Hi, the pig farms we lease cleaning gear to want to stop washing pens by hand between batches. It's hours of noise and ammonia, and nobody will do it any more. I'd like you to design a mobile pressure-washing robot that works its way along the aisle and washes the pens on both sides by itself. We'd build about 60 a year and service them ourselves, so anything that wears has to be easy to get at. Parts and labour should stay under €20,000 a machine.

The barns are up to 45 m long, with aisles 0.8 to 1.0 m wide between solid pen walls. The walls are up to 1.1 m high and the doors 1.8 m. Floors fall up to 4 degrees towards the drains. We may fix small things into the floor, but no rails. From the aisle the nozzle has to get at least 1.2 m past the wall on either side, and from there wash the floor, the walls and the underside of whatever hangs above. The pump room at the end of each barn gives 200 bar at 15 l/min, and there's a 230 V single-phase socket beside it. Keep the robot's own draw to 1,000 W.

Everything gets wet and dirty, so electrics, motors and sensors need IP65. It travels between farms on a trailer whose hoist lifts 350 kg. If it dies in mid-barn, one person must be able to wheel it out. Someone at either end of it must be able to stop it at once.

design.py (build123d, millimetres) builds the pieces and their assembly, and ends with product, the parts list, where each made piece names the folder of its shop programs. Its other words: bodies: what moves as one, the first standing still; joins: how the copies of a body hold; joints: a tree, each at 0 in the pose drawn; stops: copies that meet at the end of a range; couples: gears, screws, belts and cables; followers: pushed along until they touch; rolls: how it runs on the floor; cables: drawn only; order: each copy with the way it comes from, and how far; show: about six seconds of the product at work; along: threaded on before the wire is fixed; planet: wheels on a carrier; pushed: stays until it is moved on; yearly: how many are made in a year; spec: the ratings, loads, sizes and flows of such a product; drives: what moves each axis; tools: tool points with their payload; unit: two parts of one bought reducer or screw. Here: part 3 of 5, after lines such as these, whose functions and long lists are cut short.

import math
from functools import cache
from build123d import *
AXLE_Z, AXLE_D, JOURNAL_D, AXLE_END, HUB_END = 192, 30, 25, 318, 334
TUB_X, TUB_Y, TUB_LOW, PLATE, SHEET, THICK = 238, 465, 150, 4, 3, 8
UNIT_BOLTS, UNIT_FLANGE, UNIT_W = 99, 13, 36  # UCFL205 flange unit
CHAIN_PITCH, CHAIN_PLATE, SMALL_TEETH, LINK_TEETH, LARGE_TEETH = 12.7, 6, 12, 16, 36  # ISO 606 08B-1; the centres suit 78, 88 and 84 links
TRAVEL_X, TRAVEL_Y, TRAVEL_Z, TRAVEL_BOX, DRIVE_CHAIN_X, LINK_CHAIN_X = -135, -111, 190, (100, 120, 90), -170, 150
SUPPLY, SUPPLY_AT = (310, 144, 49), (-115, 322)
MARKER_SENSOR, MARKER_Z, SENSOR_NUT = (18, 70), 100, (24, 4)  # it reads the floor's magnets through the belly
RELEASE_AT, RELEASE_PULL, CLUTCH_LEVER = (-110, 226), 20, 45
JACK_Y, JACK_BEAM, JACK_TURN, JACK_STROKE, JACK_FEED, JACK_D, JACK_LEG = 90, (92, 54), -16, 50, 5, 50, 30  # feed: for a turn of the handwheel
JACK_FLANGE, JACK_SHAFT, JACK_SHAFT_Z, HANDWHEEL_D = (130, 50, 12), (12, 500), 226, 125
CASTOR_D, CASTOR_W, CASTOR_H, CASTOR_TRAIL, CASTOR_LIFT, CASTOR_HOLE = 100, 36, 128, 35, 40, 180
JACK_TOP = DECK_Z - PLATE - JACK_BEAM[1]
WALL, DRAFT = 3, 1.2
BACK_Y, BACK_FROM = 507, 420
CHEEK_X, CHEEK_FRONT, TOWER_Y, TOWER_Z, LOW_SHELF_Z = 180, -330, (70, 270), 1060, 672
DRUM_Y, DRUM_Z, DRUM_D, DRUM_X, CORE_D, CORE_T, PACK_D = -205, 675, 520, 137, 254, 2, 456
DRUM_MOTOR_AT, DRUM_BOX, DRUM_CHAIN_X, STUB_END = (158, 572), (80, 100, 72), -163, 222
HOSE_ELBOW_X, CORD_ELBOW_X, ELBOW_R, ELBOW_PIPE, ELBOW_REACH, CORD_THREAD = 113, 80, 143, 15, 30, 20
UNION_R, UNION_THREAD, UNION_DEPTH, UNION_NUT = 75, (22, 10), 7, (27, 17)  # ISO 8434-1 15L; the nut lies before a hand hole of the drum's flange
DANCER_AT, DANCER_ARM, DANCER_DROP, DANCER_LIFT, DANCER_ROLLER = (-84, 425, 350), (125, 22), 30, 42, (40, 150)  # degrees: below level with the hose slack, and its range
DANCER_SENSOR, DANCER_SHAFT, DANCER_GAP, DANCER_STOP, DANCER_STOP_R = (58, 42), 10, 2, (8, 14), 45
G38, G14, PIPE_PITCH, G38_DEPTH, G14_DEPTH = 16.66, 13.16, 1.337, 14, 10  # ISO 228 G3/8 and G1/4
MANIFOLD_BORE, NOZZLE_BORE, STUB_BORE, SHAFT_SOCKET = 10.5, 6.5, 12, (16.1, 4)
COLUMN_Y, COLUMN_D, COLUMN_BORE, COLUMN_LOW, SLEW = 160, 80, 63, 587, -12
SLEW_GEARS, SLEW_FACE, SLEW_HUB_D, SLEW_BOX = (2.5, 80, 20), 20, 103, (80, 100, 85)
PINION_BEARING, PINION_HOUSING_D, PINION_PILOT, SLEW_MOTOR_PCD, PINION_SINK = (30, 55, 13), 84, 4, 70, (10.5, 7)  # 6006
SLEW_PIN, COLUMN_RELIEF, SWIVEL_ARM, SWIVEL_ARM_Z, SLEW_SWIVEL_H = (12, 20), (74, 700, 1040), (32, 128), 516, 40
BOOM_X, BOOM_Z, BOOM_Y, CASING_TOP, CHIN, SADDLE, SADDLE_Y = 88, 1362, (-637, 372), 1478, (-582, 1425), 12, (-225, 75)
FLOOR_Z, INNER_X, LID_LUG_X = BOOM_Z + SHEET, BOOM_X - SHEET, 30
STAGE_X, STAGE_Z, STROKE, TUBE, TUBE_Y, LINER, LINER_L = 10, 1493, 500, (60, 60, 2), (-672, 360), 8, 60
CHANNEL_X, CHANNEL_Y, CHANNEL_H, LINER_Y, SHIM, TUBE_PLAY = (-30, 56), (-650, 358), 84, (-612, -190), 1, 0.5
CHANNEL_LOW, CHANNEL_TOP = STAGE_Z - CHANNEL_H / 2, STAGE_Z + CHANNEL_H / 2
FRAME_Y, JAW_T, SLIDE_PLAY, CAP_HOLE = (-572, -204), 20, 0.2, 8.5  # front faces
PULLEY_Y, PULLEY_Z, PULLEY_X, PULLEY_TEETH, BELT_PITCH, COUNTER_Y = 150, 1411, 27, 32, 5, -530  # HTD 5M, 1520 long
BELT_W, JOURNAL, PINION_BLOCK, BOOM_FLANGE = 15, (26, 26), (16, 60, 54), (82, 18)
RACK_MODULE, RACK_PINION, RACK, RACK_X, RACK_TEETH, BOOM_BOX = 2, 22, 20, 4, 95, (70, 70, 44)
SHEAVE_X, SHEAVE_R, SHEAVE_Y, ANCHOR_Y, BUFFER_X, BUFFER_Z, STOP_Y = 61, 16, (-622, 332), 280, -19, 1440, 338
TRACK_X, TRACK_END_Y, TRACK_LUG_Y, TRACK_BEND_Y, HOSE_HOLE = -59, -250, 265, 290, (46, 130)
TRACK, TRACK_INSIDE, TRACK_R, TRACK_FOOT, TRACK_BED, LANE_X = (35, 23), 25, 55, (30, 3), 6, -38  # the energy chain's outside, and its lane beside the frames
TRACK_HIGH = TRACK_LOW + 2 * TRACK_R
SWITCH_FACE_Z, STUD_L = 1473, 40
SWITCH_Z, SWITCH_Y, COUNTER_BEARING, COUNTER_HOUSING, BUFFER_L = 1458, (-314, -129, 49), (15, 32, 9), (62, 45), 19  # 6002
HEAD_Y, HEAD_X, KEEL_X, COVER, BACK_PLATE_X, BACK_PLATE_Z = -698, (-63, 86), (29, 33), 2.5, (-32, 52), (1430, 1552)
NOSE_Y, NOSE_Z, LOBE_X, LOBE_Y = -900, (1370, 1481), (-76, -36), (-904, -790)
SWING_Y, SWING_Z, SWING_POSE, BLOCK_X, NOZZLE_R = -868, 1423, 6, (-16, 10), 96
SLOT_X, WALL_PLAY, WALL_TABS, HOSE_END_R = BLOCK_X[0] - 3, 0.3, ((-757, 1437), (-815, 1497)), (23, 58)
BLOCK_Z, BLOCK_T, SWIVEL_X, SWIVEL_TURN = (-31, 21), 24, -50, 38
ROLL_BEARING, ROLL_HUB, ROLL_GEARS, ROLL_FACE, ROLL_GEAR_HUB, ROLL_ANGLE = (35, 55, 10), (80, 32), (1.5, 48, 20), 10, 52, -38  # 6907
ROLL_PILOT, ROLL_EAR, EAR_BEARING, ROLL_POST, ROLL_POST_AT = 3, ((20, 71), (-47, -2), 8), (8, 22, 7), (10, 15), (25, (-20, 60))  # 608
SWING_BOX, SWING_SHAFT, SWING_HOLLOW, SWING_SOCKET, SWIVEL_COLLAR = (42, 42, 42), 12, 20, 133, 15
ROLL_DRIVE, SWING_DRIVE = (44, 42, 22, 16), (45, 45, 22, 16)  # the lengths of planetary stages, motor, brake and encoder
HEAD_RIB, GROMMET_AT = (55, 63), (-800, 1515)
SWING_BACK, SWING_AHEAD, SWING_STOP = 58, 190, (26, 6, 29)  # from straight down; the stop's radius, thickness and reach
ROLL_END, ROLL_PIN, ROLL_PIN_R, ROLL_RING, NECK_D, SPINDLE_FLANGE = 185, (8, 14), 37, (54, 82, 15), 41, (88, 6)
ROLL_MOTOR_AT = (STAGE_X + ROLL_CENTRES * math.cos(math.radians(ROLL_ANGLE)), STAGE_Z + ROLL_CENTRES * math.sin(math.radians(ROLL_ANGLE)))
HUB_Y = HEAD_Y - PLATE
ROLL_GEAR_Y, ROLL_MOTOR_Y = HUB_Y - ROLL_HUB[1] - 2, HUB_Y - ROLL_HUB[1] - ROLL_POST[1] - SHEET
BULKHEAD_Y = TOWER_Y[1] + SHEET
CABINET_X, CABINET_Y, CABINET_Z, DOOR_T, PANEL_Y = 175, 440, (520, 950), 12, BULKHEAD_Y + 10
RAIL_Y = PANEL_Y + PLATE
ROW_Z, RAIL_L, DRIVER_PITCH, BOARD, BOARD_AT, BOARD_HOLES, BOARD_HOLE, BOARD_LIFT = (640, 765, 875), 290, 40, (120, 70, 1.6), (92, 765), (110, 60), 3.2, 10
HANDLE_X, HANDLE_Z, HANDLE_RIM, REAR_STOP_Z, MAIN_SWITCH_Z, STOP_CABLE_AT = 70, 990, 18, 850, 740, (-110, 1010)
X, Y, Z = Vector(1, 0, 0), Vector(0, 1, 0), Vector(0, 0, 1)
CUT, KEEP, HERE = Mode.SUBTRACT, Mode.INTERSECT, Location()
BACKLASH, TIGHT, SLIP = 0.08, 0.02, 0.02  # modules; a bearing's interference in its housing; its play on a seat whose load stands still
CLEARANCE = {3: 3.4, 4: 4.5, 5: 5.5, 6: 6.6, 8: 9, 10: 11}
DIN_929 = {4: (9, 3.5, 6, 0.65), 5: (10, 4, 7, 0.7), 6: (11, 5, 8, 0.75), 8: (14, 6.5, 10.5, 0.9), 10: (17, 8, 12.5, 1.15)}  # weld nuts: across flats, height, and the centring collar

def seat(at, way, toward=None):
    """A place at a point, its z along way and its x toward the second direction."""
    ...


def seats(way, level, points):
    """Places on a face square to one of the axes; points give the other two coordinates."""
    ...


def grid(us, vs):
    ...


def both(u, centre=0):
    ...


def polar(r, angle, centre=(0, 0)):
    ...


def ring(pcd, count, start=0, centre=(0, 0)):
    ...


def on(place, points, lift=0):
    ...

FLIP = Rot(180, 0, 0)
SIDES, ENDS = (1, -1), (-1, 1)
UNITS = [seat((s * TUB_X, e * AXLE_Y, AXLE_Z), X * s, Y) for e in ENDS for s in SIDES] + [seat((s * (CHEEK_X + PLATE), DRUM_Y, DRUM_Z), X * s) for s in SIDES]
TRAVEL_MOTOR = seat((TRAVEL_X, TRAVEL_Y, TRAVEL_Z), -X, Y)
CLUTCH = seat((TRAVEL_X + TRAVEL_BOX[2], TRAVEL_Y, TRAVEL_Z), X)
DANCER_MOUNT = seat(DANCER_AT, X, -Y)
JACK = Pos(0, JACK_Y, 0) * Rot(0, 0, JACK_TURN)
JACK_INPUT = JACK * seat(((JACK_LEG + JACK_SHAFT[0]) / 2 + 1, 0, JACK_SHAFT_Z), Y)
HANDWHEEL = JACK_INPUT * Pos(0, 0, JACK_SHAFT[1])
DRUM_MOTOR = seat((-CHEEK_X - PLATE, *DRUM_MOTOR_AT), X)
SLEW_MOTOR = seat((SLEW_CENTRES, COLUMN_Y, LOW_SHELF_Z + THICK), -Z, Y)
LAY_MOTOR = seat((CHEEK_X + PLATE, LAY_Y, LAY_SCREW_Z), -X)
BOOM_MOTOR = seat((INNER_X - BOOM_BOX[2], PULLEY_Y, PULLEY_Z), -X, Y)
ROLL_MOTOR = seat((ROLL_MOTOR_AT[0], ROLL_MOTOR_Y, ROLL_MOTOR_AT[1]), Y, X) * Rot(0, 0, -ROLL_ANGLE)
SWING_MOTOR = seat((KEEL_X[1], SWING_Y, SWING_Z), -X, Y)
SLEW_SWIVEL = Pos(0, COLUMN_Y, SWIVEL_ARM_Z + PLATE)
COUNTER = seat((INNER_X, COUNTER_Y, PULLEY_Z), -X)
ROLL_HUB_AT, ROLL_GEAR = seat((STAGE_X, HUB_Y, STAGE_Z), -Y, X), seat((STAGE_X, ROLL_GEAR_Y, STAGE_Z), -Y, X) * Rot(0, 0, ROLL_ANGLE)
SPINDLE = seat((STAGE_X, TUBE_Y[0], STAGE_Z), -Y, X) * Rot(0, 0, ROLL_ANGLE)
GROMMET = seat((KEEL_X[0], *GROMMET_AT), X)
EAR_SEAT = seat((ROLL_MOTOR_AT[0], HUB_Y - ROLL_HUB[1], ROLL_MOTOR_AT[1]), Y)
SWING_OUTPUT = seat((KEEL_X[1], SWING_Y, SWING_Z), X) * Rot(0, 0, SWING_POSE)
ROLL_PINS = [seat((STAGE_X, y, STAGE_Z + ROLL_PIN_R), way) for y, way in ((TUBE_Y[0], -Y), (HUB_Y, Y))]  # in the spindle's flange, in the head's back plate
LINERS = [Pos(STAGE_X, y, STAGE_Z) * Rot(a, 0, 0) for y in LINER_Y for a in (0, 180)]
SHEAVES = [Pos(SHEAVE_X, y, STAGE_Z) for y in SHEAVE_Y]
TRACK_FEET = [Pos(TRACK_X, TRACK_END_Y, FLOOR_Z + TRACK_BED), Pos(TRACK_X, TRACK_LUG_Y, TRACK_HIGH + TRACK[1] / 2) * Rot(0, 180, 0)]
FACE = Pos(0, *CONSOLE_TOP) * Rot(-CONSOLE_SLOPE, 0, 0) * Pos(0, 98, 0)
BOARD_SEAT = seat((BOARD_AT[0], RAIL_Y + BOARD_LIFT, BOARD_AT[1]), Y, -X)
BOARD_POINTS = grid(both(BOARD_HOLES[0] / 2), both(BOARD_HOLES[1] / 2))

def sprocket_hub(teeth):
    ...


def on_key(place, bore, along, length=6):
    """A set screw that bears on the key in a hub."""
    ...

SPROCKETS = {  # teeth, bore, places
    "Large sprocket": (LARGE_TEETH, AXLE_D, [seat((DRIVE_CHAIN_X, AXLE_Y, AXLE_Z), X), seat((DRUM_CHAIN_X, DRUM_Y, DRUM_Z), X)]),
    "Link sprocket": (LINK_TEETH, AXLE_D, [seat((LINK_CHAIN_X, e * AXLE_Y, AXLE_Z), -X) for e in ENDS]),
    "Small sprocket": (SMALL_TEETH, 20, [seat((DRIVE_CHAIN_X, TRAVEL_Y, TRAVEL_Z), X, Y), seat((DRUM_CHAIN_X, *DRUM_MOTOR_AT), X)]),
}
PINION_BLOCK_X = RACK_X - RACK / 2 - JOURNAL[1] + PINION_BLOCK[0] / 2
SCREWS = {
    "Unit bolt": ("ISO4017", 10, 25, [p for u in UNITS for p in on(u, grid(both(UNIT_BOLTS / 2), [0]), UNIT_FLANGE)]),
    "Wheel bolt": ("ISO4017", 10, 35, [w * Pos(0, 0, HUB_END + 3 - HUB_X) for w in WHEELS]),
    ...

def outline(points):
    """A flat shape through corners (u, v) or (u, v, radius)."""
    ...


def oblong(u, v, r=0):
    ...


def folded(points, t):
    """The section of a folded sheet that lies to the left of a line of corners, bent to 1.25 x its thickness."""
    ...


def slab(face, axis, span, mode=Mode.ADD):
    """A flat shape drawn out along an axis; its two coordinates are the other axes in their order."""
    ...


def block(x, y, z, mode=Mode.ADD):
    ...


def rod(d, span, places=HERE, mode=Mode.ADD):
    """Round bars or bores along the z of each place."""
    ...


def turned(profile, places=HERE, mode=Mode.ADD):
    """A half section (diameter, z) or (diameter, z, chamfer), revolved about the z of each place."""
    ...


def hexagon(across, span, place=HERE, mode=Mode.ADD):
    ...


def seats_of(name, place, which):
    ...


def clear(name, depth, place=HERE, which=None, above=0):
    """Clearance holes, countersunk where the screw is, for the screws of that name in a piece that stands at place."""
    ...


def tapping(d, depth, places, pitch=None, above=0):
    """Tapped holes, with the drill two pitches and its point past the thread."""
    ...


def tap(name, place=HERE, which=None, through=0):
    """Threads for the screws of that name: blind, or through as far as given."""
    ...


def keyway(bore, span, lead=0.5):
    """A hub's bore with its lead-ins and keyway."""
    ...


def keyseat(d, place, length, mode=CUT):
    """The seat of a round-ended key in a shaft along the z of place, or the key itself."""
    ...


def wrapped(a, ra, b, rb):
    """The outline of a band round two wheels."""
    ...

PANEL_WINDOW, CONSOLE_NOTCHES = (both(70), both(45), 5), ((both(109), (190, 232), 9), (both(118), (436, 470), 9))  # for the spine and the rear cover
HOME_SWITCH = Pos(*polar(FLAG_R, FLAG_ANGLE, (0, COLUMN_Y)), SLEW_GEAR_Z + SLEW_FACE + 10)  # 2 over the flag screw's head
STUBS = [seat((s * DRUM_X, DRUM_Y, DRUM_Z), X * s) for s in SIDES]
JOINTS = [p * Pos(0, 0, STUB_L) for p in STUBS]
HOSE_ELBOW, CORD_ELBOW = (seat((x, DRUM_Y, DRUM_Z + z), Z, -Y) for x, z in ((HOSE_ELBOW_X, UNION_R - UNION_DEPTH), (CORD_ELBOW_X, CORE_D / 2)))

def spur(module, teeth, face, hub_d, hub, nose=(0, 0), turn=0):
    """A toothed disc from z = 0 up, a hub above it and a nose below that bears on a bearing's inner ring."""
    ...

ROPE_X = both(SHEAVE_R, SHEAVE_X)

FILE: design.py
def make_liner():
    """Its bed is wide enough for any tube within tolerance; a shim under it sets the height."""
    w, z = TUBE[0] / 2 + TUBE_PLAY, PLATE + SHIM - CHANNEL_H / 2
    with BuildPart() as part:
        block(both(w + 6), both(LINER_L / 2), (z, LINER - TUBE[1] / 2))
        block(both(w), both(LINER_L / 2), (-(TUBE[1] + SLIDE_PLAY) / 2, 0), CUT)
        tap("Liner screw", LINERS[0], (0, 1), through=14)
    return part.part


def make_liner_shim():
    z = PLATE - CHANNEL_H / 2
    with BuildPart() as part:
        block(both(TUBE[0] / 2), both(LINER_L / 2), (z, z + SHIM))
        rod(CLEARANCE[3], (-14, 0), seats_of("Liner screw", LINERS[0], (0, 1)), CUT)
    return part.part


RACK_STEP = math.pi * RACK_MODULE
RACK_Y = (COUNTER_Y - 11.5 * RACK_STEP, COUNTER_Y + (RACK_TEETH - 11.5) * RACK_STEP)
RACK_LINE = PULLEY_Z + RACK_MODULE * RACK_PINION / 2


def make_rack():
    m, flank = RACK_MODULE, math.tan(math.radians(20))
    w, low, root = RACK_STEP / 4 + BACKLASH / 2 * m, RACK_LINE - m, RACK_LINE + 1.25 * m
    gap = [(-w - m * flank, low), (-w + 1.25 * m * flank, root), (w - 1.25 * m * flank, root), (w + m * flank, low)]
    teeth = [(RACK_Y[0] + (k + 0.5) * RACK_STEP + y, z) for k in range(RACK_TEETH) for y, z in gap]
    with BuildPart() as part:
        slab(outline([(RACK_Y[0], low), *teeth, (RACK_Y[1], low), (RACK_Y[1], CHANNEL_LOW), (RACK_Y[0], CHANNEL_LOW)]), "x", both(RACK / 2, RACK_X))
        tap("Rack screw")
    return part.part


def make_stage_stop():
    with BuildPart() as part:
        block(both(10, BUFFER_X), both(15, STOP_Y), (CHANNEL_LOW - 20, CHANNEL_LOW))
        tap("Stop screw")
    return part.part


def make_inner_tube():
    w, _, t = TUBE
    with BuildPart() as part:
        slab(oblong(both(w / 2, STAGE_X), both(w / 2, STAGE_Z), 2 * t), "y", TUBE_Y)
        slab(oblong(both(w / 2 - t, STAGE_X), both(w / 2 - t, STAGE_Z), t), "y", TUBE_Y, CUT)
        rod(HOSE_HOLE[0], (0, w), seat((STAGE_X, HOSE_HOLE[1], STAGE_Z), -X), CUT)
        clear("In-line swivel screw", t)
    return part.part


def make_rope_anchor():
    """Each rope enters at an end, and its nipple sits in a cross hole."""
    x = STAGE_X + TUBE[0] / 2
    with BuildPart() as part:
        block((x, x + 10), both(23, ANCHOR_Y), both(6, STAGE_Z))
        rod(2, (8, 23), [seat((ROPE_X[0], ANCHOR_Y, STAGE_Z), Y * e) for e in ENDS], CUT)
        rod(7, (0, 10), seats(X, x, grid(both(8, ANCHOR_Y), [STAGE_Z])), CUT)
    return part.part


def make_track_lug():
    """Takes the energy chain's moving end along with the inner tube; the end bracket is screwed under it."""
    x, top = STAGE_X - TUBE[0] / 2, TRACK_HIGH + TRACK[1] / 2 + PLATE
    with BuildPart() as part:
        slab(folded([(x, TRACK_HIGH - TRACK[1] / 2), (x, top), (TRACK_X - TRACK[0] / 2, top)], PLATE), "y", (TRACK_LUG_Y - TRACK_FOOT[0], TRACK_LUG_Y))
        tap("Track lug screw", through=8)
    return part.part


def make_chain_bed():
    """The energy chain unrolls on it, clear of the bolts' heads. It is screwed at one end only, and free to grow."""
    z = (FLOOR_Z, FLOOR_Z + TRACK_BED)
    with BuildPart() as part:
        slab(oblong((4 - INNER_X, LANE_X - 1), (TRACK_END_Y - TRACK_FOOT[0], TRACK_BEND_Y + 10), 4), "z", z)
        rod(20, (0, TRACK_BED), SCREWS["Boom bolt"][3][:2], CUT)
        rod(CLEARANCE[4], (-12, 0), SCREWS["Track foot screw"][3], CUT)
    return part.part


def make_counter_housing():
    seat_d, w, (d, length) = COUNTER_BEARING[1] - TIGHT / 2, COUNTER_BEARING[2], COUNTER_HOUSING
    with BuildPart() as part:
        turned([(seat_d, 0, 0.5), (d, 0, 1), (d, length, 1), (seat_d, length, 0.5), (seat_d, length - w), (27, length - w), (27, 6 + w), (seat_d, 6 + w)])
        tap("Counter screw", COUNTER)
    return part.part


def make_counter_spacer():
    """Lies between two inner rings, so that the shaft's end screw clamps steel and not the balls."""
    bore, length = COUNTER_BEARING[0] + 0.1, COUNTER_HOUSING[1] - 6 - 2 * COUNTER_BEARING[2]
    with BuildPart() as part:
        turned([(bore, 0), (19, 0, 0.3), (19, length, 0.3), (bore, length)])
    return part.part


PINION_ALONG = INNER_X - RACK_X - RACK / 2
COUNTER_KEY, COUNTER_KEY_L = Pos(0, 0, PINION_ALONG - 3), 36


def make_countershaft():
    d, end = COUNTER_BEARING[0], PINION_ALONG + RACK + JOURNAL[1] - 0.5
    with BuildPart() as part:
        turned([(0, 2), (20, 2, 0.5), (20, 6), (d, 6), (d, end, 0.5), (0, end)])
        keyseat(d, COUNTER_KEY, COUNTER_KEY_L)
        tap("Shaft end screw", COUNTER, [1])
    return part.part


def make_rack_pinion():
    with BuildPart() as part:
        spur(RACK_MODULE, RACK_PINION, RACK, JOURNAL[0] - 0.15, JOURNAL[1], (28, 2))
        keyway(COUNTER_BEARING[0], (-2, RACK + JOURNAL[1]))
    return part.part


def make_pinion_block():
    """The pinion's hub runs in it, so that the rack's thrust doesn't twist the casing's wall."""
    w, length, h = PINION_BLOCK
    with BuildPart() as part:
        block(both(w / 2, PINION_BLOCK_X), (FRAME_Y[0] + THICK, FRAME_Y[0] + THICK + length), both(h / 2, PULLEY_Z))
        rod(JOURNAL[0], both(w), seat((PINION_BLOCK_X, COUNTER_Y, PULLEY_Z), X), CUT)
        clear("Pinion block screw", length + 3)
    return part.part



def make_spindle():
    d, neck, end = ROLL_BEARING[0] - SLIP, TUBE_Y[0] - HUB_Y - ROLL_PILOT, TUBE_Y[0] - ROLL_GEAR_Y + ROLL_FACE + 12
    spigot, (rim, t) = TUBE[0] - 2 * TUBE[2] - 0.3, SPINDLE_FLANGE
    with BuildPart() as part:
        turned([(24, -10, 2), (spigot, -10, 1), (spigot, 0), (rim, 0, 0.5), (rim, t, 0.5), (NECK_D, t), (NECK_D, neck), (d, neck), (d, end, 0.5), (24, end, 1.5)])
        tap("Roll gear screw", SPINDLE, through=16)
        rod(ROLL_PIN[0], (0, t), SPINDLE.inverse() * ROLL_PINS[0], CUT)
    return part.part


def make_roll_stop_ring():
    """Loose on the spindle's neck. The head's pin takes it along until it meets the spindle's pin, a little past half a turn each way."""
    (hub, rim, t), r = ROLL_RING, ROLL_PIN[0] / 2
    flank = lambda s, d: tuple(Vector(math.sqrt(d * d / 4 - r * r), s * r).rotate(Axis.Z, s * ROLL_END / 2))[:2]
    with BuildPart() as part:
        with BuildSketch() as plan:
            with BuildLine():
                ThreePointArc(flank(1, hub), (hub / 2, 0), flank(-1, hub))
                ThreePointArc(flank(1, rim), (-rim / 2, 0), flank(-1, rim))
                for s in SIDES:
                    Line(flank(s, hub), flank(s, rim))
            make_face()
            fillet([v for v in plan.vertices() if v.center().length < hub / 2 + 1], 4.5)
            Circle(NECK_D / 2 + 0.25, mode=CUT)
        extrude(amount=t, dir=Z)
    return part.part


def bearing_seat(d, depth, bore, place):
    """A seat for an outer ring, with its lead-in, and the bore that goes on behind it."""
    turned([(0, 0), (d + 1, 0), (d, 0.5), (d, depth), (bore, depth), (bore, ROLL_HUB[1]), (0, ROLL_HUB[1])], place, CUT)


HUB_SEATS = [  # diameter, depth, bore, place
    (ROLL_BEARING[1] - TIGHT, ROLL_BEARING[2] - ROLL_PILOT, 50, HERE),
    (ROLL_BEARING[1] - TIGHT, ROLL_BEARING[2], 50, Pos(0, 0, ROLL_HUB[1]) * FLIP),
    (EAR_BEARING[1] - TIGHT, EAR_BEARING[2], 18, ROLL_HUB_AT.inverse() * EAR_SEAT),
]


def make_roll_hub():
    """Its ear holds the bearing at the tip of the pinion's shaft, and the motor's bracket. The rear bearing stands proud, as the back plate's pilot."""
    (d, length), ((x0, x1), (y0, y1), r) = ROLL_HUB, ROLL_EAR
    with BuildPart() as part:
        with BuildSketch():
            with Locations(Rot(0, 0, 180)):
                Circle(d / 2)
            add(outline([(x0, y0 + 14), (x0 + 13, y0, r), (x1, y0, r), (x1, y1, r), (x0, y1)]))
        extrude(amount=length, dir=Z)
        fillet([e for e in part.edges().filter_by(Axis.Z) if abs(math.hypot(e.center().X, e.center().Y) - d / 2) < 0.01 and e.center().X > 0], 6.5)
        for size in HUB_SEATS:
            bearing_seat(*size)
        tap("Hub screw", ROLL_HUB_AT)
        tap("Roll bracket screw", ROLL_HUB_AT)
    return part.part


def make_roll_gear():
    bore, top = ROLL_BEARING[0] + 0.05, ROLL_FACE + 12
    with BuildPart() as part:
        spur(ROLL_GEARS[0], ROLL_GEARS[1], ROLL_FACE, ROLL_GEAR_HUB, 12, (41, 2))
        turned([(0, -2), (bore + 1, -2), (bore, -1.5), (bore, top - 0.5), (bore + 1, top), (0, top)], mode=CUT)
        clear("Roll gear screw", 10, ROLL_GEAR)
    return part.part

def make_roll_pinion():
    """Shut in between the shoulder of the gearbox's shaft and the bearing in the hub's ear."""
    top = ROLL_GEAR_Y - ROLL_MOTOR_Y - 1
    with BuildPart() as part:
        spur(ROLL_GEARS[0], ROLL_GEARS[2], ROLL_FACE, 14.5, top - ROLL_FACE, (12, 2), turn=0.5)
        keyway(EAR_BEARING[0], (-2, top), 0.3)
    return part.part


def make_back_plate():
    with BuildPart() as part:
        slab(oblong(BACK_PLATE_X, BACK_PLATE_Z, 6), "y", (HUB_Y, HEAD_Y))
        rod(ROLL_BEARING[1] + 0.2, (-PLATE, 0), ROLL_HUB_AT, CUT)
        rod(ROLL_PIN[0], (0, PLATE), ROLL_PINS[1], CUT)
        clear("Hub screw", PLATE)
    return part.part


def make_keel():
    """The head's main plate; its bright nose stands out between the covers."""
    (z0, z1), y = both(ROLL_HUB[0] / 2 + 2, STAGE_Z), ROLL_GEAR_Y - ROLL_FACE - 16
    with BuildPart() as part:
        slab(outline([(NOSE_Y - 12, NOSE_Z[0] - 3, 8), (-838, NOSE_Z[0] - 3), (-834, 1376), (-740, 1388), (HUB_Y, 1402), (HUB_Y, z0), (y, z0, 4), (y, z1, 4), (HUB_Y, z1),
                      (HUB_Y, 1561), (-732, 1585), (-778, 1585, 8), (-838, 1498), (-838, NOSE_Z[1] + 3), (NOSE_Y - 12, NOSE_Z[1] + 3, 8)]), "x", KEEL_X)
        rod(SWING_HOLLOW + 2, (0, PLATE), SWING_MOTOR, CUT)
        rod(20, (0, PLATE), SWING_MOTOR * Pos(SWING_SOCKET, 0, 0), CUT)  # the swing motor's plug
        rod(13, both(5), GROMMET, CUT)  # the roll motor's cable
        clear("Swing motor screw", PLATE)
        for name in ("Gear cover screw", "Motor cover screw", "Splash wall screw"):
            tap(name, through=11)
    return part.part


def make_head_rib():
    """Braces the keel against the back plate, above and below the hub."""
    x, (across, along) = KEEL_X[0], HEAD_RIB
    with BuildPart() as part:
        slab(outline([(x, HUB_Y), (x - across, HUB_Y), (x - across, HUB_Y - 5), (x - 5, HUB_Y - along), (x, HUB_Y - along)]), "z", both(PLATE / 2))
    return part.part


def make_swing_stop():
    """Stands out from the keel behind the nozzle's block, whose sides meet its edges before the jet can reach a cover."""
    (r, t, reach), half = SWING_STOP, math.radians(180 - (SWING_BACK + SWING_AHEAD) / 2)
    w = (r * math.sin(half) - BLOCK_T / 2) / math.cos(half)
    with BuildPart() as part:
        slab(outline([(0, -w), (0, w), (-reach, w, 2), (-reach, -w, 2)]), "z", (-r - t, -r))
    return part.part


def make_roll_bracket():
    """Stands on two spacers on the hub's ear; the motor finds its place by its shaft before the screws are tightened."""
    (x, z), right, low = ROLL_MOTOR_AT, STAGE_X + ROLL_EAR[0][1], STAGE_Z + ROLL_EAR[1][0] - 1
    with BuildPart() as part:
        slab(outline([(x - 17, low, 12), (right, low, 7), (right, z + 8, 10), (x + 16, z + 34, 7), (x - 17, z + 10, 12)]), "y", (ROLL_MOTOR_Y, ROLL_MOTOR_Y + SHEET))
        rod(15.5, (0, SHEET), ROLL_MOTOR, CUT)
        clear("Roll motor screw", SHEET)
        clear("Roll bracket screw", SHEET)
    return part.part


BLOCK_W = BLOCK_X[1] - BLOCK_X[0]
BLOCK_PORTS = [seat((-BLOCK_W / 2, 0, 0), -X), seat((0, 0, BLOCK_Z[0]), -Z)]
SWING_KEY, SWING_KEY_L = Pos(0, 0, 16), 25


def make_nozzle_block():
    with BuildPart() as part:
        block(both(BLOCK_W / 2), both(BLOCK_T / 2), BLOCK_Z)
        tapping(G14, G14_DEPTH, BLOCK_PORTS, PIPE_PITCH)
        turned([(0, BLOCK_Z[0]), (NOZZLE_BORE, BLOCK_Z[0]), (NOZZLE_BORE, 0), (0, 0.3 * NOZZLE_BORE)], mode=CUT)
        rod(SHAFT_SOCKET[0], (-SHAFT_SOCKET[1], 0), seat((BLOCK_W / 2, 0, 0), X), CUT)
    return part.part


def make_swing_shaft():
    """Keyed into the gearbox's hollow output, and drawn against it by its end screw. Its origin lies at its shoulder."""
    d, start = SWING_SHAFT - SLIP, BLOCK_X[1] - SHAFT_SOCKET[1] - KEEL_X[1]
    with BuildPart() as part:
        turned([(0, start), (16, start, 0.5), (16, 0, 0.3), (d, 0), (d, SWING_BOX[2], 0.5), (0, SWING_BOX[2])])
        keyseat(SWING_SHAFT, SWING_KEY, SWING_KEY_L)
        tap("Shaft end screw", SWING_OUTPUT, [2])
    return part.part


# ---------------------------------------------------------------- cabinet

BOARD_POSTS = on(BOARD_SEAT, BOARD_POINTS, -BOARD_LIFT)


def make_mounting_plate():
    with BuildPart() as part:
        slab(oblong(both(155), (CABINET_Z[0] + 25, CABINET_Z[1] - 20), 5), "y", (PANEL_Y, RAIL_Y))
        clear("Cabinet screw", PLATE)
        tap("DIN rail screw", through=6)
        tap("Earth screw", which=[0], through=6)
        rod(3, (-PLATE, 0), BOARD_POSTS, CUT)
    return part.part


def make_interface_board():
    with BuildPart() as part:
        slab(oblong(both(BOARD[0] / 2), both(BOARD[1] / 2)), "z", (0, BOARD[2]))
        rod(BOARD_HOLE, (0, BOARD[2]), on(HERE, BOARD_POINTS), CUT)
    return part.part


# ---------------------------------------------------------------- bought parts

@cache
def make_screw(kind, d, length):
    head = {"ISO4762": {3: 5.5, 4: 7, 5: 8.5, 6: 10, 8: 13}, "ISO7380": {4: 7.6, 5: 9.5, 6: 10.5, 10: 17.5}, "ISO10642": {d: 2.24 * d}}.get(kind, {}).get(d)
    shank = [(0, -length), (d, -length, min(0.12 * d, 0.6))]
    key = {3: 2, 4: 2.5, 5: 3, 6: 4, 8: 5, 10: 6}[d]
    with BuildPart() as part:
        if kind == "ISO4762":
            turned([*shank, (d, 0), (head, 0), (head, d, 0.1 * d), (0, d)])
            hexagon({3: 2.5, 4: 3, 5: 4, 6: 5, 8: 6}[d], (0.45 * d, d), mode=CUT)
        elif kind == "ISO7380":
            turned([*shank, (d, 0), (head, 0), (head, 0.08 * d), (0.9 * head, 0.22 * d), (0.7 * head, 0.42 * d), (0.45 * head, 0.55 * d), (0, 0.55 * d)])
            hexagon(key, (0.2 * d, d), mode=CUT)
        elif kind == "ISO10642":
            turned([*shank, (d, -0.62 * d), (head, 0), (0, 0)])
            hexagon(key, (-0.44 * d, 0), mode=CUT)
        elif kind == "ISO4026":
            turned([*shank, (d, 0), (0, 0)])
            hexagon(d / 2, (-0.5 * min(d, length), 0), mode=CUT)
        else:
            turned([*shank, (d, 0), (0, 0)])
            hexagon(16, (0, 6.4))
    return part.part


def screws(name):
    kind, d, length, places = SCREWS[name]
    return [p * make_screw(kind, d, length) for p in places]


def make_nut(d, across, height, dome=0):
    with BuildPart() as part:
        hexagon(across, (0, height))
        if dome:
            turned([(0, height), *((2 * u, 12.4 + v) for u, v in [(7.6, height - 12.4)] + [polar(7.6, a) for a in range(0, 90, 15)]), (0, dome)])
        rod(d, (0, 12 if dome else height), mode=CUT)
    return part.part


def make_weld_nut(d):
    across, height, collar, depth = DIN_929[d]
    with BuildPart() as part:
        hexagon(across, (0, height))
        rod(collar - 0.1, (-depth, 0))
        rod(d, (-depth, height), mode=CUT)
    return part.part


def make_dowel(d, length):
    with BuildPart() as part:
        turned([(0, 0), (d, 0, 0.5), (d, length, 0.5), (0, length)])
    return part.part


def make_spring_pin(d, length):
    """As fitted: it is 0.4 thicker when free."""
    with BuildPart() as part:
        turned([(d / 2, 0), (d, 0, 1), (d, length, 1), (d / 2, length)])
    return part.part


def make_ring(bore, d, height):
    """A washer, a pad, a nut's body or a ring of a bearing."""
    with BuildPart() as part:
        turned([(bore, 0), (d, 0), (d, height), (bore, height)])
    return part.part


def make_bearing(bore, d, width, inner_share=0.32):
    split_d = bore + inner_share * (d - bore)
    with BuildPart() as inner:
        turned([(bore, 0, 0.3), (split_d, 0), (split_d, width), (bore, width, 0.3)])
    with BuildPart() as outer:
        turned([(split_d + 0.1, 0), (d, 0, 0.3), (d, width, 0.3), (split_d + 0.1, width)])
    return inner.part, outer.part


def make_v_ring():
    """VA-80, 9 high when fitted. It is stretched onto the column and its lip is pressed flat, so it is drawn a little into both."""
    with BuildPart() as part:
        turned([(COLUMN_D - 2, 2.5), (82, 2.5), (92, -0.5), (93, 0.6), (86, 3.4), (92, 4.2), (90, 9), (COLUMN_D - 2, 9)])
    return part.part


def make_grommet(hole, wall):
    """Pushed in lip first."""
    with BuildPart() as part:
        turned([(hole - 6, -2), (hole - 0.5, -2), (hole + 1.2, -0.8), (hole + 1.2, 0), (hole, 0), (hole, wall), (hole + 3, wall), (hole + 3, wall + 1.5, 0.5), (hole - 6, wall + 1.5)])
    return part.part


def make_key(d, length):
    with BuildPart() as part:
        keyseat(d, Pos(-d / 2, 0, 0), length, Mode.ADD)
    return part.part


def make_unit_housing():
    with BuildPart() as part:
        for s in SIDES:
            slab(wrapped((0, 0), 33, (s * UNIT_BOLTS / 2, 0), 15.5), "z", (0, UNIT_FLANGE))
        turned([(0, 0), (68, 0), (68, 27, 4), (0, 27)])
        turned([(0, 0), (46, 0), (46, 6), (52, 6), (52, 21), (46, 21), (46, 27), (0, 27)], mode=CUT)
        clear("Unit bolt", UNIT_FLANGE, UNITS[0], (0, 1))
    return part.part


def make_unit_insert():
    with BuildPart() as part:
        turned([(JOURNAL_D, 0, 0.5), (34, 0), (34, 6.05), (51.9, 6.05), (51.9, 20.95), (34, 20.95), (34, UNIT_W), (JOURNAL_D, UNIT_W)])
        tap("Insert screw", UNITS[0], [0], through=8)
    return part.part


def pitch_radius(teeth):
    return CHAIN_PITCH / 2 / math.sin(math.pi / teeth)


def make_sprocket(name):
    teeth, bore, places = SPROCKETS[name]
    r, step, edges = pitch_radius(teeth), 360 / teeth, []
    for k in range(teeth):
        a, b, c, d = (polar(r + 4, step * (k + f)) for f in (-0.06, 0.06, 0.94, 1))
        e, f = (polar(r - 0.5, step * (k + f)) for f in (0.17, 0.83))
        edges += [Edge.make_line(a, b), Edge.make_line(b, e), Edge.make_three_point_arc(e, polar(r - 4.25, step * (k + 0.5)), f), Edge.make_line(f, c)]
    with BuildPart() as part:
        slab(Face(Wire(edges)), "z", both(3.6))
        rod(2 * (r - CHAIN_PLATE), both(7.5))
        rod(sprocket_hub(teeth), (7.5, 22))
        keyway(bore, (-7.5, 22))
        rod(6, (-7, 30), on_key(HERE, bore, 15), CUT)
    return part.part


def make_chain(a, teeth_a, b, teeth_b):
    """A closed roller chain in a plane square to x; its side plates straddle the teeth."""
    band = lambda grow: wrapped(a, pitch_radius(teeth_a) + grow, b, pitch_radius(teeth_b) + grow)
    with BuildPart() as part:
        slab(band(CHAIN_PLATE), "x", both(7.5))
        slab(band(4.05), "x", both(3.9), CUT)
        slab(band(-CHAIN_PLATE), "x", both(7.5), CUT)
    return part.part


def belt_radius(teeth):
    return teeth * BELT_PITCH / 2 / math.pi - 0.6


def make_pulley(teeth, bore, width, span):
    r = belt_radius(teeth)
    with BuildPart() as part:
        rod(2 * r, both(width / 2 + 0.5))
        rod(3, both(width / 2 + 0.5), on(HERE, ring(2 * r - 1, teeth)), CUT)
        for s in SIDES:
            rod(2 * r + 6, (s * (width / 2 + 0.5), s * (width / 2 + 1.5)))
        rod(bore + 4.5, span)
        keyway(bore, span)
    return part.part


def make_belt(a, teeth_a, b, teeth_b, width):
    with BuildPart() as part:
        for grow, mode in ((2, Mode.ADD), (0, CUT)):
            slab(wrapped(a, belt_radius(teeth_a) + grow, b, belt_radius(teeth_b) + grow), "x", both(width / 2), mode)
    return part.part


# Gearmotors: the face of the gearbox at z = 0, the output along +z. Each has its encoder, and its keyed socket where the cable ends.
MOTORS = {  # place, gearbox, motor's diameter and length, offset of a worm's motor (0: a bevel stage; None: in line), output's diameter and length (0: hollow), screws, socket
    "Travel": (TRAVEL_MOTOR, TRAVEL_BOX, 84, 250, -52, 20, 43, "Travel motor screw", seat((300, -52, -45), X)),
    "Drum": (DRUM_MOTOR, DRUM_BOX[1::-1] + DRUM_BOX[2:], 64, 190, 31, 20, 43, "Drum motor screw", seat((205, -1, -36), -Y)),
    "Slew": (SLEW_MOTOR, SLEW_BOX[1::-1] + SLEW_BOX[2:], 70, 190, None, 20, 50, "Slew motor screw", seat((0, 0, -275), -Z)),
    "Lay": (LAY_MOTOR, (42, 50), 38, 50, None, 10, 30, "Lay motor screw", seat((0, 19, -80), Y)),
    "Boom": (BOOM_MOTOR, (80, *BOOM_BOX[1:]), 60, 150, 0, 15, 24.5, "Boom motor screw", seat((165, 0, 19), Z)),
    "Roll": (ROLL_MOTOR, (32, ROLL_DRIVE[0]), 31, sum(ROLL_DRIVE[1:]), None, EAR_BEARING[0], ROLL_POST[1] + SHEET + EAR_BEARING[2], "Roll motor screw", Rot(0, 0, ROLL_ANGLE) * seat((0, -15.5, -67), -Y)),
    "Swing": (SWING_MOTOR, SWING_BOX, 40, sum(SWING_DRIVE), 0, SWING_HOLLOW, 0, "Swing motor screw", seat((SWING_SOCKET, 0, -1), Z)),
}


def make_gearmotor(name):
    place, box, can, length, offset, shaft, out, fixing, socket = MOTORS[name]
    with BuildPart() as part:
        if len(box) == 3:
            slab(oblong(both(box[0] / 2), both(box[1] / 2), 8 if out else 1), "z", (-box[2], 0))
        else:
            turned([(0, 0), (box[0], 0, 0.5), (box[0], -box[1], 0.5), (0, -box[1])])
        axis = Pos(0, 0, -box[-1]) * FLIP if offset is None else seat((box[0] / 2, offset, -box[2] / 2 if can < box[2] else can / 2 + 3 - box[2]), X)
        turned([(0, -1), (can, -1), (can, 0.7 * length), (can - 2, 0.7 * length), (can - 2, 0.72 * length), (can, 0.72 * length), (can, length, 2), (0, length)], axis)
        if offset:
            rod(min(can, box[2]) - 12, (-box[0] + 2, 0), axis)
        if name == "Boom":
            rod(BOOM_FLANGE[0], (BOOM_FLANGE[1] - box[2], -box[2]))
        if name == "Travel":  # the clutch's spindle, and the lug for its cable
            rod(10.1, (-12, 0), place.inverse() * CLUTCH, CUT)
            block((38, 50), (-CLUTCH_LEVER - 7, 7 - CLUTCH_LEVER), (-box[2] - 12, -box[2]))
            rod(6, (38, 50), seat((0, -CLUTCH_LEVER, -box[2] - 5), X), CUT)
        rod(min(can / 3, 20), (-4, 8), socket)
        rod(shaft + 0.1, (-16 if out else -box[2], 0), mode=CUT)
        tap(fixing, place)
    return part.part


def make_output(name):
    """The output shaft with its key."""
    shaft, length = MOTORS[name][5:7]
    key = {"Slew": 40, "Roll": 14}.get(name, min(0.5 * length, 22))
    with BuildPart() as part:
        turned([(0, -15.9), (shaft, -15.9), (shaft, length, 0.5), (0, length)])
        keyseat(shaft, Pos(0, 0, {"Roll": 9.5, "Travel": 26}.get(name, length - 2 - key / 2)), key, Mode.ADD)
        if name in ("Boom", "Roll", "Slew"):
            rod(shaft + 5, (0.1, THICK - PINION_PILOT - 0.2 if name == "Slew" else 1))
        if name == "Boom":
            tap("Shaft end screw", BOOM_MOTOR, [0])
    return part.part


def make_hollow_output():
    span = (0, SWING_BOX[2] + 0.5)
    with BuildPart() as part:
        rod(SWING_HOLLOW, span)
        keyway(SWING_SHAFT, span)
    return part.part


def make_clutch_lever():
    """Drawn back, it parts the worm wheel from the output."""
    with BuildPart() as part:
        rod(10, (-11.9, 3))
        slab(wrapped((0, 0), 11, (CLUTCH_LEVER, 0), 6), "z", (3, 7))
    return part.part


def make_release_body():
    with BuildPart() as part:
        turned([(0, -48), (12, -48, 2), (12, -16), (16, -16), (16, 0), (0, 0)])
        hexagon(22, (0, 6))
        turned([(0, -40), (9.1, -40), (9.1, RELEASE_PULL - 36), (6.1, RELEASE_PULL - 36), (6.1, 6), (0, 6)], mode=CUT)
    return part.part


def make_release_knob():
    with BuildPart() as part:
        turned([(0, -40), (9, -40), (9, -36), (6, -36), (6, 6), (14, 6), (14, 24), (34, 30), (34, 38, 3), (0, 38)])
    return part.part


LEG_LOW, LEG_TOP = CASTOR_LIFT + CASTOR_H, JACK_TOP - JACK_FLANGE[2] - 4


def make_jack_housing():
    (length, w, t), bore = JACK_FLANGE, JACK.inverse() * JACK_INPUT
    with BuildPart() as part:
        slab(oblong(both(length / 2), both(w / 2), 6), "z", (JACK_TOP - t, JACK_TOP))
        rod(JACK_D, (LEG_LOW + 6, JACK_TOP - t))
        rod(38, both(32), bore)
        block(both(JACK_LEG / 2 + 0.1), both(JACK_LEG / 2 + 0.1), (LEG_LOW, LEG_TOP), CUT)
        rod(45, (LEG_TOP - 8 - JACK_STROKE, LEG_TOP), mode=CUT)
        rod(JACK_SHAFT[0] + 0.1, (-24, 32), bore, CUT)
        clear("Jack screw", t, JACK)
    return part.part


def make_jack_leg():
    with BuildPart() as part:
        block(both(JACK_LEG / 2), both(JACK_LEG / 2), (LEG_LOW, LEG_TOP))
        rod(44, (LEG_TOP - 8, LEG_TOP))
        rod(JACK_D + 10, (LEG_LOW, LEG_LOW + 5))
        rod(20.1, (LEG_LOW, LEG_LOW + 40), mode=CUT)
    return part.part


def make_jack_shaft():
    d, length = JACK_SHAFT
    with BuildPart() as part:
        rod(d, (-23.9, length - 20))
        hexagon(10, (length - 20, length))
        tap("Handwheel screw", JACK_INPUT)
    return part.part


def make_handwheel():
    with BuildPart() as part:
        turned([(0, -19), (28, -19, 1), (28, -2), (HANDWHEEL_D - 30, -2), (HANDWHEEL_D - 30, -8, 3), (HANDWHEEL_D, -8, 4), (HANDWHEEL_D, 10, 4), (HANDWHEEL_D - 30, 10, 3), (HANDWHEEL_D - 30, 6), (0, 6)])
        rod(28, (-2, 6), on(HERE, ring(64, 3)), CUT)
        hexagon(10.1, (-19, 0), mode=CUT)
        clear("Handwheel screw", 6, HANDWHEEL)
    return part.part


def make_castor_fork():
    axle, x = (CASTOR_TRAIL, CASTOR_D / 2 - CASTOR_H), CASTOR_W / 2 + 0.5
    with BuildPart() as part:
        rod(20, (0, 39.9))
        rod(64, (-20, -0.1))
        for s in SIDES:
            slab(outline([(-22, -14), (22, -14), (axle[0] + 18, axle[1] - 12, 10), (axle[0] - 8, axle[1] - 12, 10)]), "x", (s * x, s * (x + 4)))
        rod(12, both(x + 8), seat((0, *axle), X))
    return part.part


def make_castor_wheel():
    with BuildPart() as part:
        turned([(12.1, -CASTOR_W / 2), (CASTOR_D, -CASTOR_W / 2, 3), (CASTOR_D, CASTOR_W / 2, 3), (12.1, CASTOR_W / 2)])
    return part.part


def make_power_supply():
    """Potted, with its leads fitted; its base lies on the tub's side, which takes its heat."""
    (length, h, t), (y, z), x = SUPPLY, SUPPLY_AT, TUB_X - PLATE
    with BuildPart() as part:
        block((x - t, x), both(length / 2, y), both(h / 2, z))
        for k in range(-5, 6):
            block((x - t, x - t + 10), both(length / 2, y), both(3.5, z + 12 * k), CUT)
        tap("Supply screw")
    return part.part


def make_stub_elbow():
    """Screwed in along -z; its long leg points along x, and ends in a compression fitting."""
    port, (d, length) = seat((0, 0, DRUM_X - 6 - HOSE_ELBOW_X), X), UNION_THREAD
    with BuildPart() as part:
        rod(G38, (-12, 0))
        slab(oblong(both(12), both(12), 3), "z", (0, port.position.Z + 12))
        rod(19, (0, UNION_R), port)
        hexagon(24, (UNION_R - length - 12, UNION_R - length - 3), port)
        rod(d, (UNION_R - length - 3, UNION_R), port)
        rod(10, (-12, port.position.Z + 5), mode=CUT)
        rod(10, (0, UNION_R), port, CUT)
        turned([(0, UNION_R - UNION_DEPTH), (ELBOW_PIPE + 0.1, UNION_R - UNION_DEPTH), (ELBOW_PIPE + 0.1, UNION_R - 4), (ELBOW_PIPE + 2, UNION_R), (0, UNION_R)], port, CUT)
    return part.part


def make_union_nut():
    """With its cutting ring, which bites the standpipe as the nut is tightened."""
    across, height = UNION_NUT
    with BuildPart() as part:
        hexagon(across, (0, height))
        rod(UNION_THREAD[0], (0, UNION_THREAD[1]), mode=CUT)
        rod(ELBOW_PIPE, (0, height), mode=CUT)
    return part.part


def make_hose_elbow():
    """Its plain standpipe is pushed straight in through the drum's core, and only the nut turns; the hose screws on outside, along the core."""
    port = seat((0, 0, DRUM_Z + ELBOW_R - HOSE_ELBOW.position.Z), X)
    with BuildPart() as part:
        turned([(0, 0), (ELBOW_PIPE, 0, 0.5), (ELBOW_PIPE, port.position.Z), (0, port.position.Z)])
        slab(oblong(both(11), both(11), 3), "z", both(11, port.position.Z))
        rod(G38, (0, ELBOW_REACH), port)
        rod(10, (0, port.position.Z + 5), mode=CUT)
        rod(10, (0, ELBOW_REACH), port, CUT)
    return part.part


def make_cord_elbow():
    """A gland that turns the cord along the drum's core, and grips it."""
    port = seat((0, 0, ELBOW_R - CORE_D / 2), X)
    with BuildPart() as part:
        turned([(0, -12), (CORD_THREAD, -12), (CORD_THREAD, 0), (26, 0), (26, port.position.Z + 12, 6), (0, port.position.Z + 12)])
        turned([(0, 0), (20, 0), (20, 16), (23, 16), (23, ELBOW_REACH + 6, 3), (0, ELBOW_REACH + 6)], port)
        rod(10.2, (-12, port.position.Z + 5.1), mode=CUT)
        rod(10.2, (0, ELBOW_REACH + 6), port, CUT)
    return part.part


def make_slew_swivel():
    """Its inlet points along x."""
    inlet = seat((0, 0, 24), X)
    with BuildPart() as part:
        turned([(0, 0), (30, 0, 1), (30, SLEW_SWIVEL_H, 1), (0, SLEW_SWIVEL_H)])
        rod(14, (0, 23), inlet)
        rod(12.1, (20, SLEW_SWIVEL_H), mode=CUT)
        rod(6, (0, 23), inlet, CUT)
        tap("Slew swivel screw", SLEW_SWIVEL)
    return part.part


def make_union_rotor(thread, length, across, bore, collar=0):
    """The turning half of a swivel or slip ring: screwed in along -z."""
    with BuildPart() as part:
        rod(thread, (-length, 0))
        hexagon(across, (0, 8))
        rod(bore + 6, (8, 26))
        if collar:
            rod(collar, (22, 26))
        rod(bore, (-length, 26), mode=CUT)
    return part.part


def make_union_stator(d, side):
    """With an outlet that points up, and a torque arm that reaches back to the cheek."""
    back = CHEEK_X + PLATE - STUB_END
    with BuildPart() as part:
        turned([(0, 9), (d, 9, 1), (d, 60, 2), (0, 60)])
        for y, z in (((0, 62), (10, 14)), ((58, 62), (back, 14)), ((58, 86), (back, back + 6))):
            block(both(10), (-side * y[0], -side * y[1]), z)
        rod(20, (0, d / 2 + 14), seat((0, 0, 40), X))
        rod(14.1, (9, 46), mode=CUT)
        rod(8, (0, d / 2 + 14), seat((0, 0, 40), X), CUT)
        clear("Torque arm screw", 6, JOINTS[side < 0], [side < 0])
    return part.part


def make_nozzle_swivel():
    """Its inlet points along x; it hangs on its rotor's collar."""
    top = BLOCK_X[0] - 9 - SWIVEL_X
    with BuildPart() as part:
        slab(oblong(both(15), both(15), 3), "z", (-22, top))
        rod(14, (0, 23), seat((0, 0, 0), X))
        rod(12.1, (-4, top), mode=CUT)
        rod(SWIVEL_COLLAR + 0.1, both(2.1, top - 15), mode=CUT)
        rod(6, (0, 23), seat((0, 0, 0), X), CUT)
    return part.part


def make_hose_end():
    """Swaged on the head's hose, with a swivel nut M14 x 1.5."""
    seat_r, end = HOSE_END_R
    with BuildPart() as part:
        hexagon(17, (seat_r - 7, seat_r + 7))
        turned([(0, seat_r), (14, seat_r), (14, end, 1), (0, end)])
        rod(14, (0, seat_r), mode=CUT)
        rod(6, (0, end), mode=CUT)
    return part.part


def make_nozzle():
    end = NOZZLE_R + BLOCK_Z[0]
    with BuildPart() as part:
        turned([(0, -8), (G14, -8), (G14, 0), (15, 0), (15, 32), (11, end, 0.5), (0, end)])
        hexagon(16, (0, 28))
        turned([(0, -8), (6, -8), (6, end - 10), (1.3, end - 4), (1.3, end), (0, end)], mode=CUT)
    return part.part


def make_fitting(thread, d, length, coil=False):
    """A filter, valve or switch that screws into the manifold along -z."""
    with BuildPart() as part:
        rod(thread, (-8 if thread == G14 else -12, 0))
        hexagon(d - 8, (0, 12))
        turned([(0, 12), (d, 12, 1), (d, length - 16, 2), (18, length - 16), (18, length), (0, length)])
        if coil:
            rod(38, (0, 66), seat((0, 0, length / 2), X))
        rod(8 if thread == G38 else 3, (-12, length if thread == G38 else 8), mode=CUT)
    return part.part


def make_inline_swivel():
    x = STAGE_X + TUBE[0] / 2 - TUBE[2]
    with BuildPart() as part:
        turned([(0, -35), (22, -35, 3), (22, 35, 3), (0, 35)], seat((STAGE_X, 0, STAGE_Z - 10), Y))
        block((STAGE_X, x), both(20), both(6, STAGE_Z - 10))
        rod(6, both(35), seat((STAGE_X, 0, STAGE_Z - 10), Y), CUT)
        tap("In-line swivel screw")
    return part.part


def make_sheave_block():
    """A through-deck block that sits in the channel's web."""
    x = CHANNEL_X[1] - SHEAVE_X
    with BuildPart() as part:
        block((x, x + 2), both(SHEAVE_R + 7), (-10, 18))
        slab(oblong(both(9), both(SHEAVE_R + 4), 4), "z", both(7))
        rod(2 * SHEAVE_R + 4, both(3.6), mode=CUT)
        for s in SIDES:
            block((s * 6, s * 15), both(30), both(3.6), CUT)
        rod(6, both(7))
        clear("Sheave screw", 2, SHEAVES[0], (0, 1))
    return part.part


def make_sheave():
    d = 2 * SHEAVE_R
    with BuildPart() as part:
        turned([(6.1, -3.5), (d + 2, -3.5), (d + 2, -2.5), (d - 1.6, -0.7), (d - 1.6, 0.7), (d + 2, 2.5), (d + 2, 3.5), (6.1, 3.5)])
    return part.part


def make_stud(d, length, body_d=0, body=0, across=0):
    """A threaded length along -z, alone, under a plain round body, or under a hexagon one that is tapped alike."""
    with BuildPart() as part:
        turned([(0, -length), (d, -length, 0.1 * d), (d, 0), (0, 0)])
        if body_d:
            rod(body_d, (0, body))
        if across:
            hexagon(across, (0, body))
            rod(d, (body - 0.7 * min(body, 14), body), mode=CUT)
    return part.part


def make_track_foot():
    """An end bracket, as wide and as high as the chain, which joins it at y = 0."""
    (w, h), (length, t) = TRACK, TRACK_FOOT
    with BuildPart() as part:
        block(both(w / 2), (-length, 0), (0, h))
        block(both(TRACK_INSIDE / 2), (-length, 0), (t, h), CUT)
        clear("Track foot screw", t, TRACK_FEET[0])
    return part.part


def make_marker_sensor():
    d, length = MARKER_SENSOR
    with BuildPart() as part:
        turned([(0, 0), (d, 0, 0.5), (d, length - 12, 0.5), (12, length - 12), (12, length), (0, length)])
    return part.part


DANCER_SOCKET = seat((DANCER_SENSOR[0] / 2, 0, -DANCER_SENSOR[1] + 8), X)


def make_dancer_sensor():
    d, length = DANCER_SENSOR
    with BuildPart() as part:
        turned([(0, -PLATE), (d, -PLATE, 0.5), (d, -PLATE - length, 2), (0, -PLATE - length)])
        rod(12, (-4, 8), DANCER_SOCKET)
        rod(DANCER_SHAFT + 0.1, (-30, 0), mode=CUT)
        tap("Dancer screw", DANCER_MOUNT)
    return part.part


def make_dancer_shaft():
    """With a flat for the arm's set screw."""
    r, end = DANCER_SHAFT / 2, DANCER_GAP + THICK
    with BuildPart() as part:
        turned([(0, -29.9), (DANCER_SHAFT - SLIP, -29.9), (DANCER_SHAFT - SLIP, end, 0.4), (0, end)])
        block(both(r), (r - 0.5, r), (0, end), CUT)
    return part.part


def make_dancer_axle():
    length = DANCER_ROLLER[1]
    with BuildPart() as part:
        turned([(0, -THICK), (8, -THICK, 0.6), (8, 0), (16, 0), (16, 0.9), (12, 0.9), (12, length + 1.1), (16, length + 1.1), (16, length + 4, 0.5), (0, length + 4)])
        hexagon(5, (length - 1, length + 4), mode=CUT)
    return part.part


def make_dancer_roller():
    d, length = DANCER_ROLLER
    with BuildPart() as part:
        turned([(12.1, 1), (d, 1, 2), (d, length + 1, 2), (12.1, length + 1)])
    return part.part


def make_end_switch():
    """Inductive: it looks at the channel's web across 2 mm, and is never touched."""
    with BuildPart() as part:
        slab(oblong(both(14, SWITCH_Y[0]), (SWITCH_Z - 7, SWITCH_FACE_Z + 6), 2), "x", (CHANNEL_X[1] + 2, INNER_X))
        block((INNER_X - 9, INNER_X), both(14, SWITCH_Y[0]), (SWITCH_Z + 6, CASING_TOP + 5), CUT)
        tap("Switch screw", which=(0, 1))
    return part.part


def make_home_switch():
    with BuildPart() as part:
        rod(12, (0, 60))
        hexagon(17, (0, 4), Pos(0, 0, LOW_SHELF_Z + THICK - HOME_SWITCH.position.Z))
    return part.part


def make_button_body():
    """Legend disc, collar and contacts."""
    with BuildPart() as part:
        turned([(0, -42), (21, -42), (21, -16), (22, -16), (22, 0), (60, 0), (60, 1.5), (34, 1.5), (34, 4, 1), (30, 4), (29, 20), (14.1, 20), (14.1, 6), (0, 6)])
    return part.part


def make_mushroom():
    with BuildPart() as part:
        turned([(0, 6.1), (14, 6.1), (14, 20.1), (29, 20.1), (29, 30), (40, 32), (40, 36), (34, 40), (24, 42), (22, 40.8), (20, 40.8), (18, 42.5), (0, 43)])
    return part.part


def make_switch_knob():
    with BuildPart() as part:
        turned([(0, 6.1), (14, 6.1), (14, 20.1), (36, 20.1), (36, 25), (0, 25)])
        slab(oblong(both(22), both(5), 4), "z", (25, 40))
    return part.part


def make_switch_boot():
    """Stretched over the main switch's contacts and its cable, so it is drawn a little into them."""
    with BuildPart() as part:
        turned([(0, -45), (27, -45, 2), (27, -WALL - 7), (20.6, -WALL - 7), (20.6, -16), (19.6, -16), (19.6, -42), (0, -42)])
        rod(9, (0, 15), seat((0, 0, 482 - BACK_Y), Y), CUT)
    return part.part


BEZEL, PANEL_GASKET = (both(88), both(60), 8), (1.5, 1)  # the gasket's thickness, free and squeezed


def make_panel_gasket():
    with BuildPart() as part:
        slab(oblong(*BEZEL), "z", (0, PANEL_GASKET[0]))
        slab(oblong(*PANEL_WINDOW), "z", (0, PANEL_GASKET[0]), CUT)
        clear("Touch panel screw", 6, FACE)
    return part.part

def make_touch_panel():
    with BuildPart() as part:
        slab(oblong(*BEZEL), "z", (PANEL_GASKET[1], 6))
        slab(oblong(both(PANEL_WINDOW[0][1] - 1), both(PANEL_WINDOW[1][1] - 1), 5), "z", (-28, PANEL_GASKET[1]))
        slab(oblong(both(66), both(41), 1), "z", (5, 6), CUT)
        rod(15, (-40, -28))  # its M12 socket
        clear("Touch panel screw", 6, FACE)
    return part.part


def make_handle():
    x = HANDLE_X - 16
    with BuildPart() as part:
        slab(outline([(-x - 9, 0), (-x - 9, 58, 24), (x + 9, 58, 24), (x + 9, 0), (x - 9, 0), (x - 9, 40, 8), (9 - x, 40, 8), (9 - x, 0)]).moved(Pos(0, BACK_Y, 0)), "z", both(11, HANDLE_Z))
        for s in SIDES:
            block((s * x, s * (HANDLE_X + 12)), (BACK_Y, BACK_Y + 8), both(11, HANDLE_Z))
        clear("Handle screw", 8)
    return part.part


GLAND_X = [DRIVER_PITCH * k for k in range(-3, 4)]
GLAND_Y, SUPPLY_GLAND_X, SUPPLY_GLAND_Y = (340, 412), 156, (325, 380)
GLANDS = seats(-Z, CABINET_Z[0], grid(GLAND_X, GLAND_Y[:1]) + grid(GLAND_X, GLAND_Y[1:]) + grid(both(SUPPLY_GLAND_X), SUPPLY_GLAND_Y)) + seats(Z, CABINET_Z[1], grid(both(150), GLAND_Y[:1]) + grid(both(120), GLAND_Y[1:]))


CORD_GLAND = STUBS[1] * Pos(0, 0, -6) * FLIP


def make_gland(thread):
    with BuildPart() as part:
        turned([(10.2, -8), (thread, -8), (thread, 0), (15.2, 3.5), (15.2, 5.5), (21.2, 5.5), (21.2, 19), (15.2, 25), (10.2, 25)])
        hexagon(19, (0, 3.5))
        rod(10.2, (-8, 25), mode=CUT)
    return part.part


def make_cabinet():
    z0, z1 = CABINET_Z
    with BuildPart() as part:
        slab(oblong(both(CABINET_X), CABINET_Z, 4), "y", (BULKHEAD_Y, CABINET_Y))
        block(both(CABINET_X - 1.5), (BULKHEAD_Y + 1.5, CABINET_Y), (z0 + 4, z1 - 4), CUT)
        rod(20, (BULKHEAD_Y - RAIL_Y, -PLATE), SCREWS["Cabinet screw"][3])
        rod(18, (-DOOR_T - 20, -DOOR_T), SCREWS["Door screw"][3])
        rod(16, (-4, 0), GLANDS, CUT)
        clear("Cabinet screw", 20)
        tap("Door screw", through=32)
    return part.part


DOOR_STUD = seat((140, CABINET_Y + 2, 860), Y)  # for its earth wire


def make_door():
    with BuildPart() as part:
        slab(oblong(both(CABINET_X), CABINET_Z, 4), "y", (CABINET_Y, CABINET_Y + DOOR_T))
        slab(oblong(both(CABINET_X - 20), (CABINET_Z[0] + 20, CABINET_Z[1] - 20), 4), "y", (CABINET_Y, CABINET_Y + DOOR_T - 1.5), CUT)
        rod(6, (0, DOOR_T - 3), DOOR_STUD)
        clear("Door screw", DOOR_T)
    return part.part


def make_earth_lug():
    with BuildPart() as part:
        slab(wrapped((0, 0), 4.5, (-12, 0), 3.5), "z", (0, 1))
        rod(6, (0.5, 10), Pos(-12, 0, 0))
        rod(4.3, (0, 1), mode=CUT)
    return part.part


def make_din_rail(right, row, which):
    """IEC 60715 TH35 x 7.5"""
    with BuildPart() as part:
        hat = [(0, 13.5), (6.5, 13.5), (6.5, 17.5), (7.5, 17.5), (7.5, 12.5), (1, 12.5)]
        slab(outline([(RAIL_Y + y, ROW_Z[row] + z) for y, z in hat + [(y, -z) for y, z in hat[::-1]]]), "x", (-RAIL_L / 2, right))
        clear("DIN rail screw", 1, which=which)
    return part.part


DEVICES = {  # row, x of each, width, height, depth
    "Motor driver": (0, GLAND_X, 36, 100, 105), "PLC": (1, [-80], 96, 90, 80), "Safety relay": (1, [-18], 22.5, 90, 105), "Signal terminals": (1, [10], 28, 60, 55),
    "End clamp": (2, [-128, 132.5], 8, 44, 36), "Distribution block": (2, [-79], 88, 80, 72), "Logic fuse": (2, [-28], 12, 80, 72), "Tilt switch": (2, [-10], 22.5, 80, 72),
    "Breaker": (2, [20], 36, 85, 72), "Contactor": (2, [65], 45, 75, 85), "Power terminals": (2, [110], 36, 60, 55),
}


def make_device(name):
    """A rail-mounted unit, with a row of plugs above and below on its front."""
    w, h, depth = DEVICES[name][2:]
    with BuildPart() as part:
        slab(oblong((4, depth - 8), both(h / 2), 2), "x", both(w / 2))
        block(both(w / 2), (depth - 8, depth), both(h / 5))
        for s in SIDES:
            block(both(w / 2 - 2), (depth - 8, depth), (s * (h / 2 - 4), s * (h / 2 - 14)))
        block(both(w), (0, 6.5), both(13.6), CUT)
        block(both(w), (6.5, 7.5), both(17.5), CUT)
    return part.part


def devices(name):
    row, xs = DEVICES[name][:2]
    device = make_device(name)
    return [Pos(x, RAIL_Y, ROW_Z[row]) * device for x in xs]


# ---------------------------------------------------------------- assembly

def each(places, piece, frame=HERE):
    return [frame * p * piece for p in places]
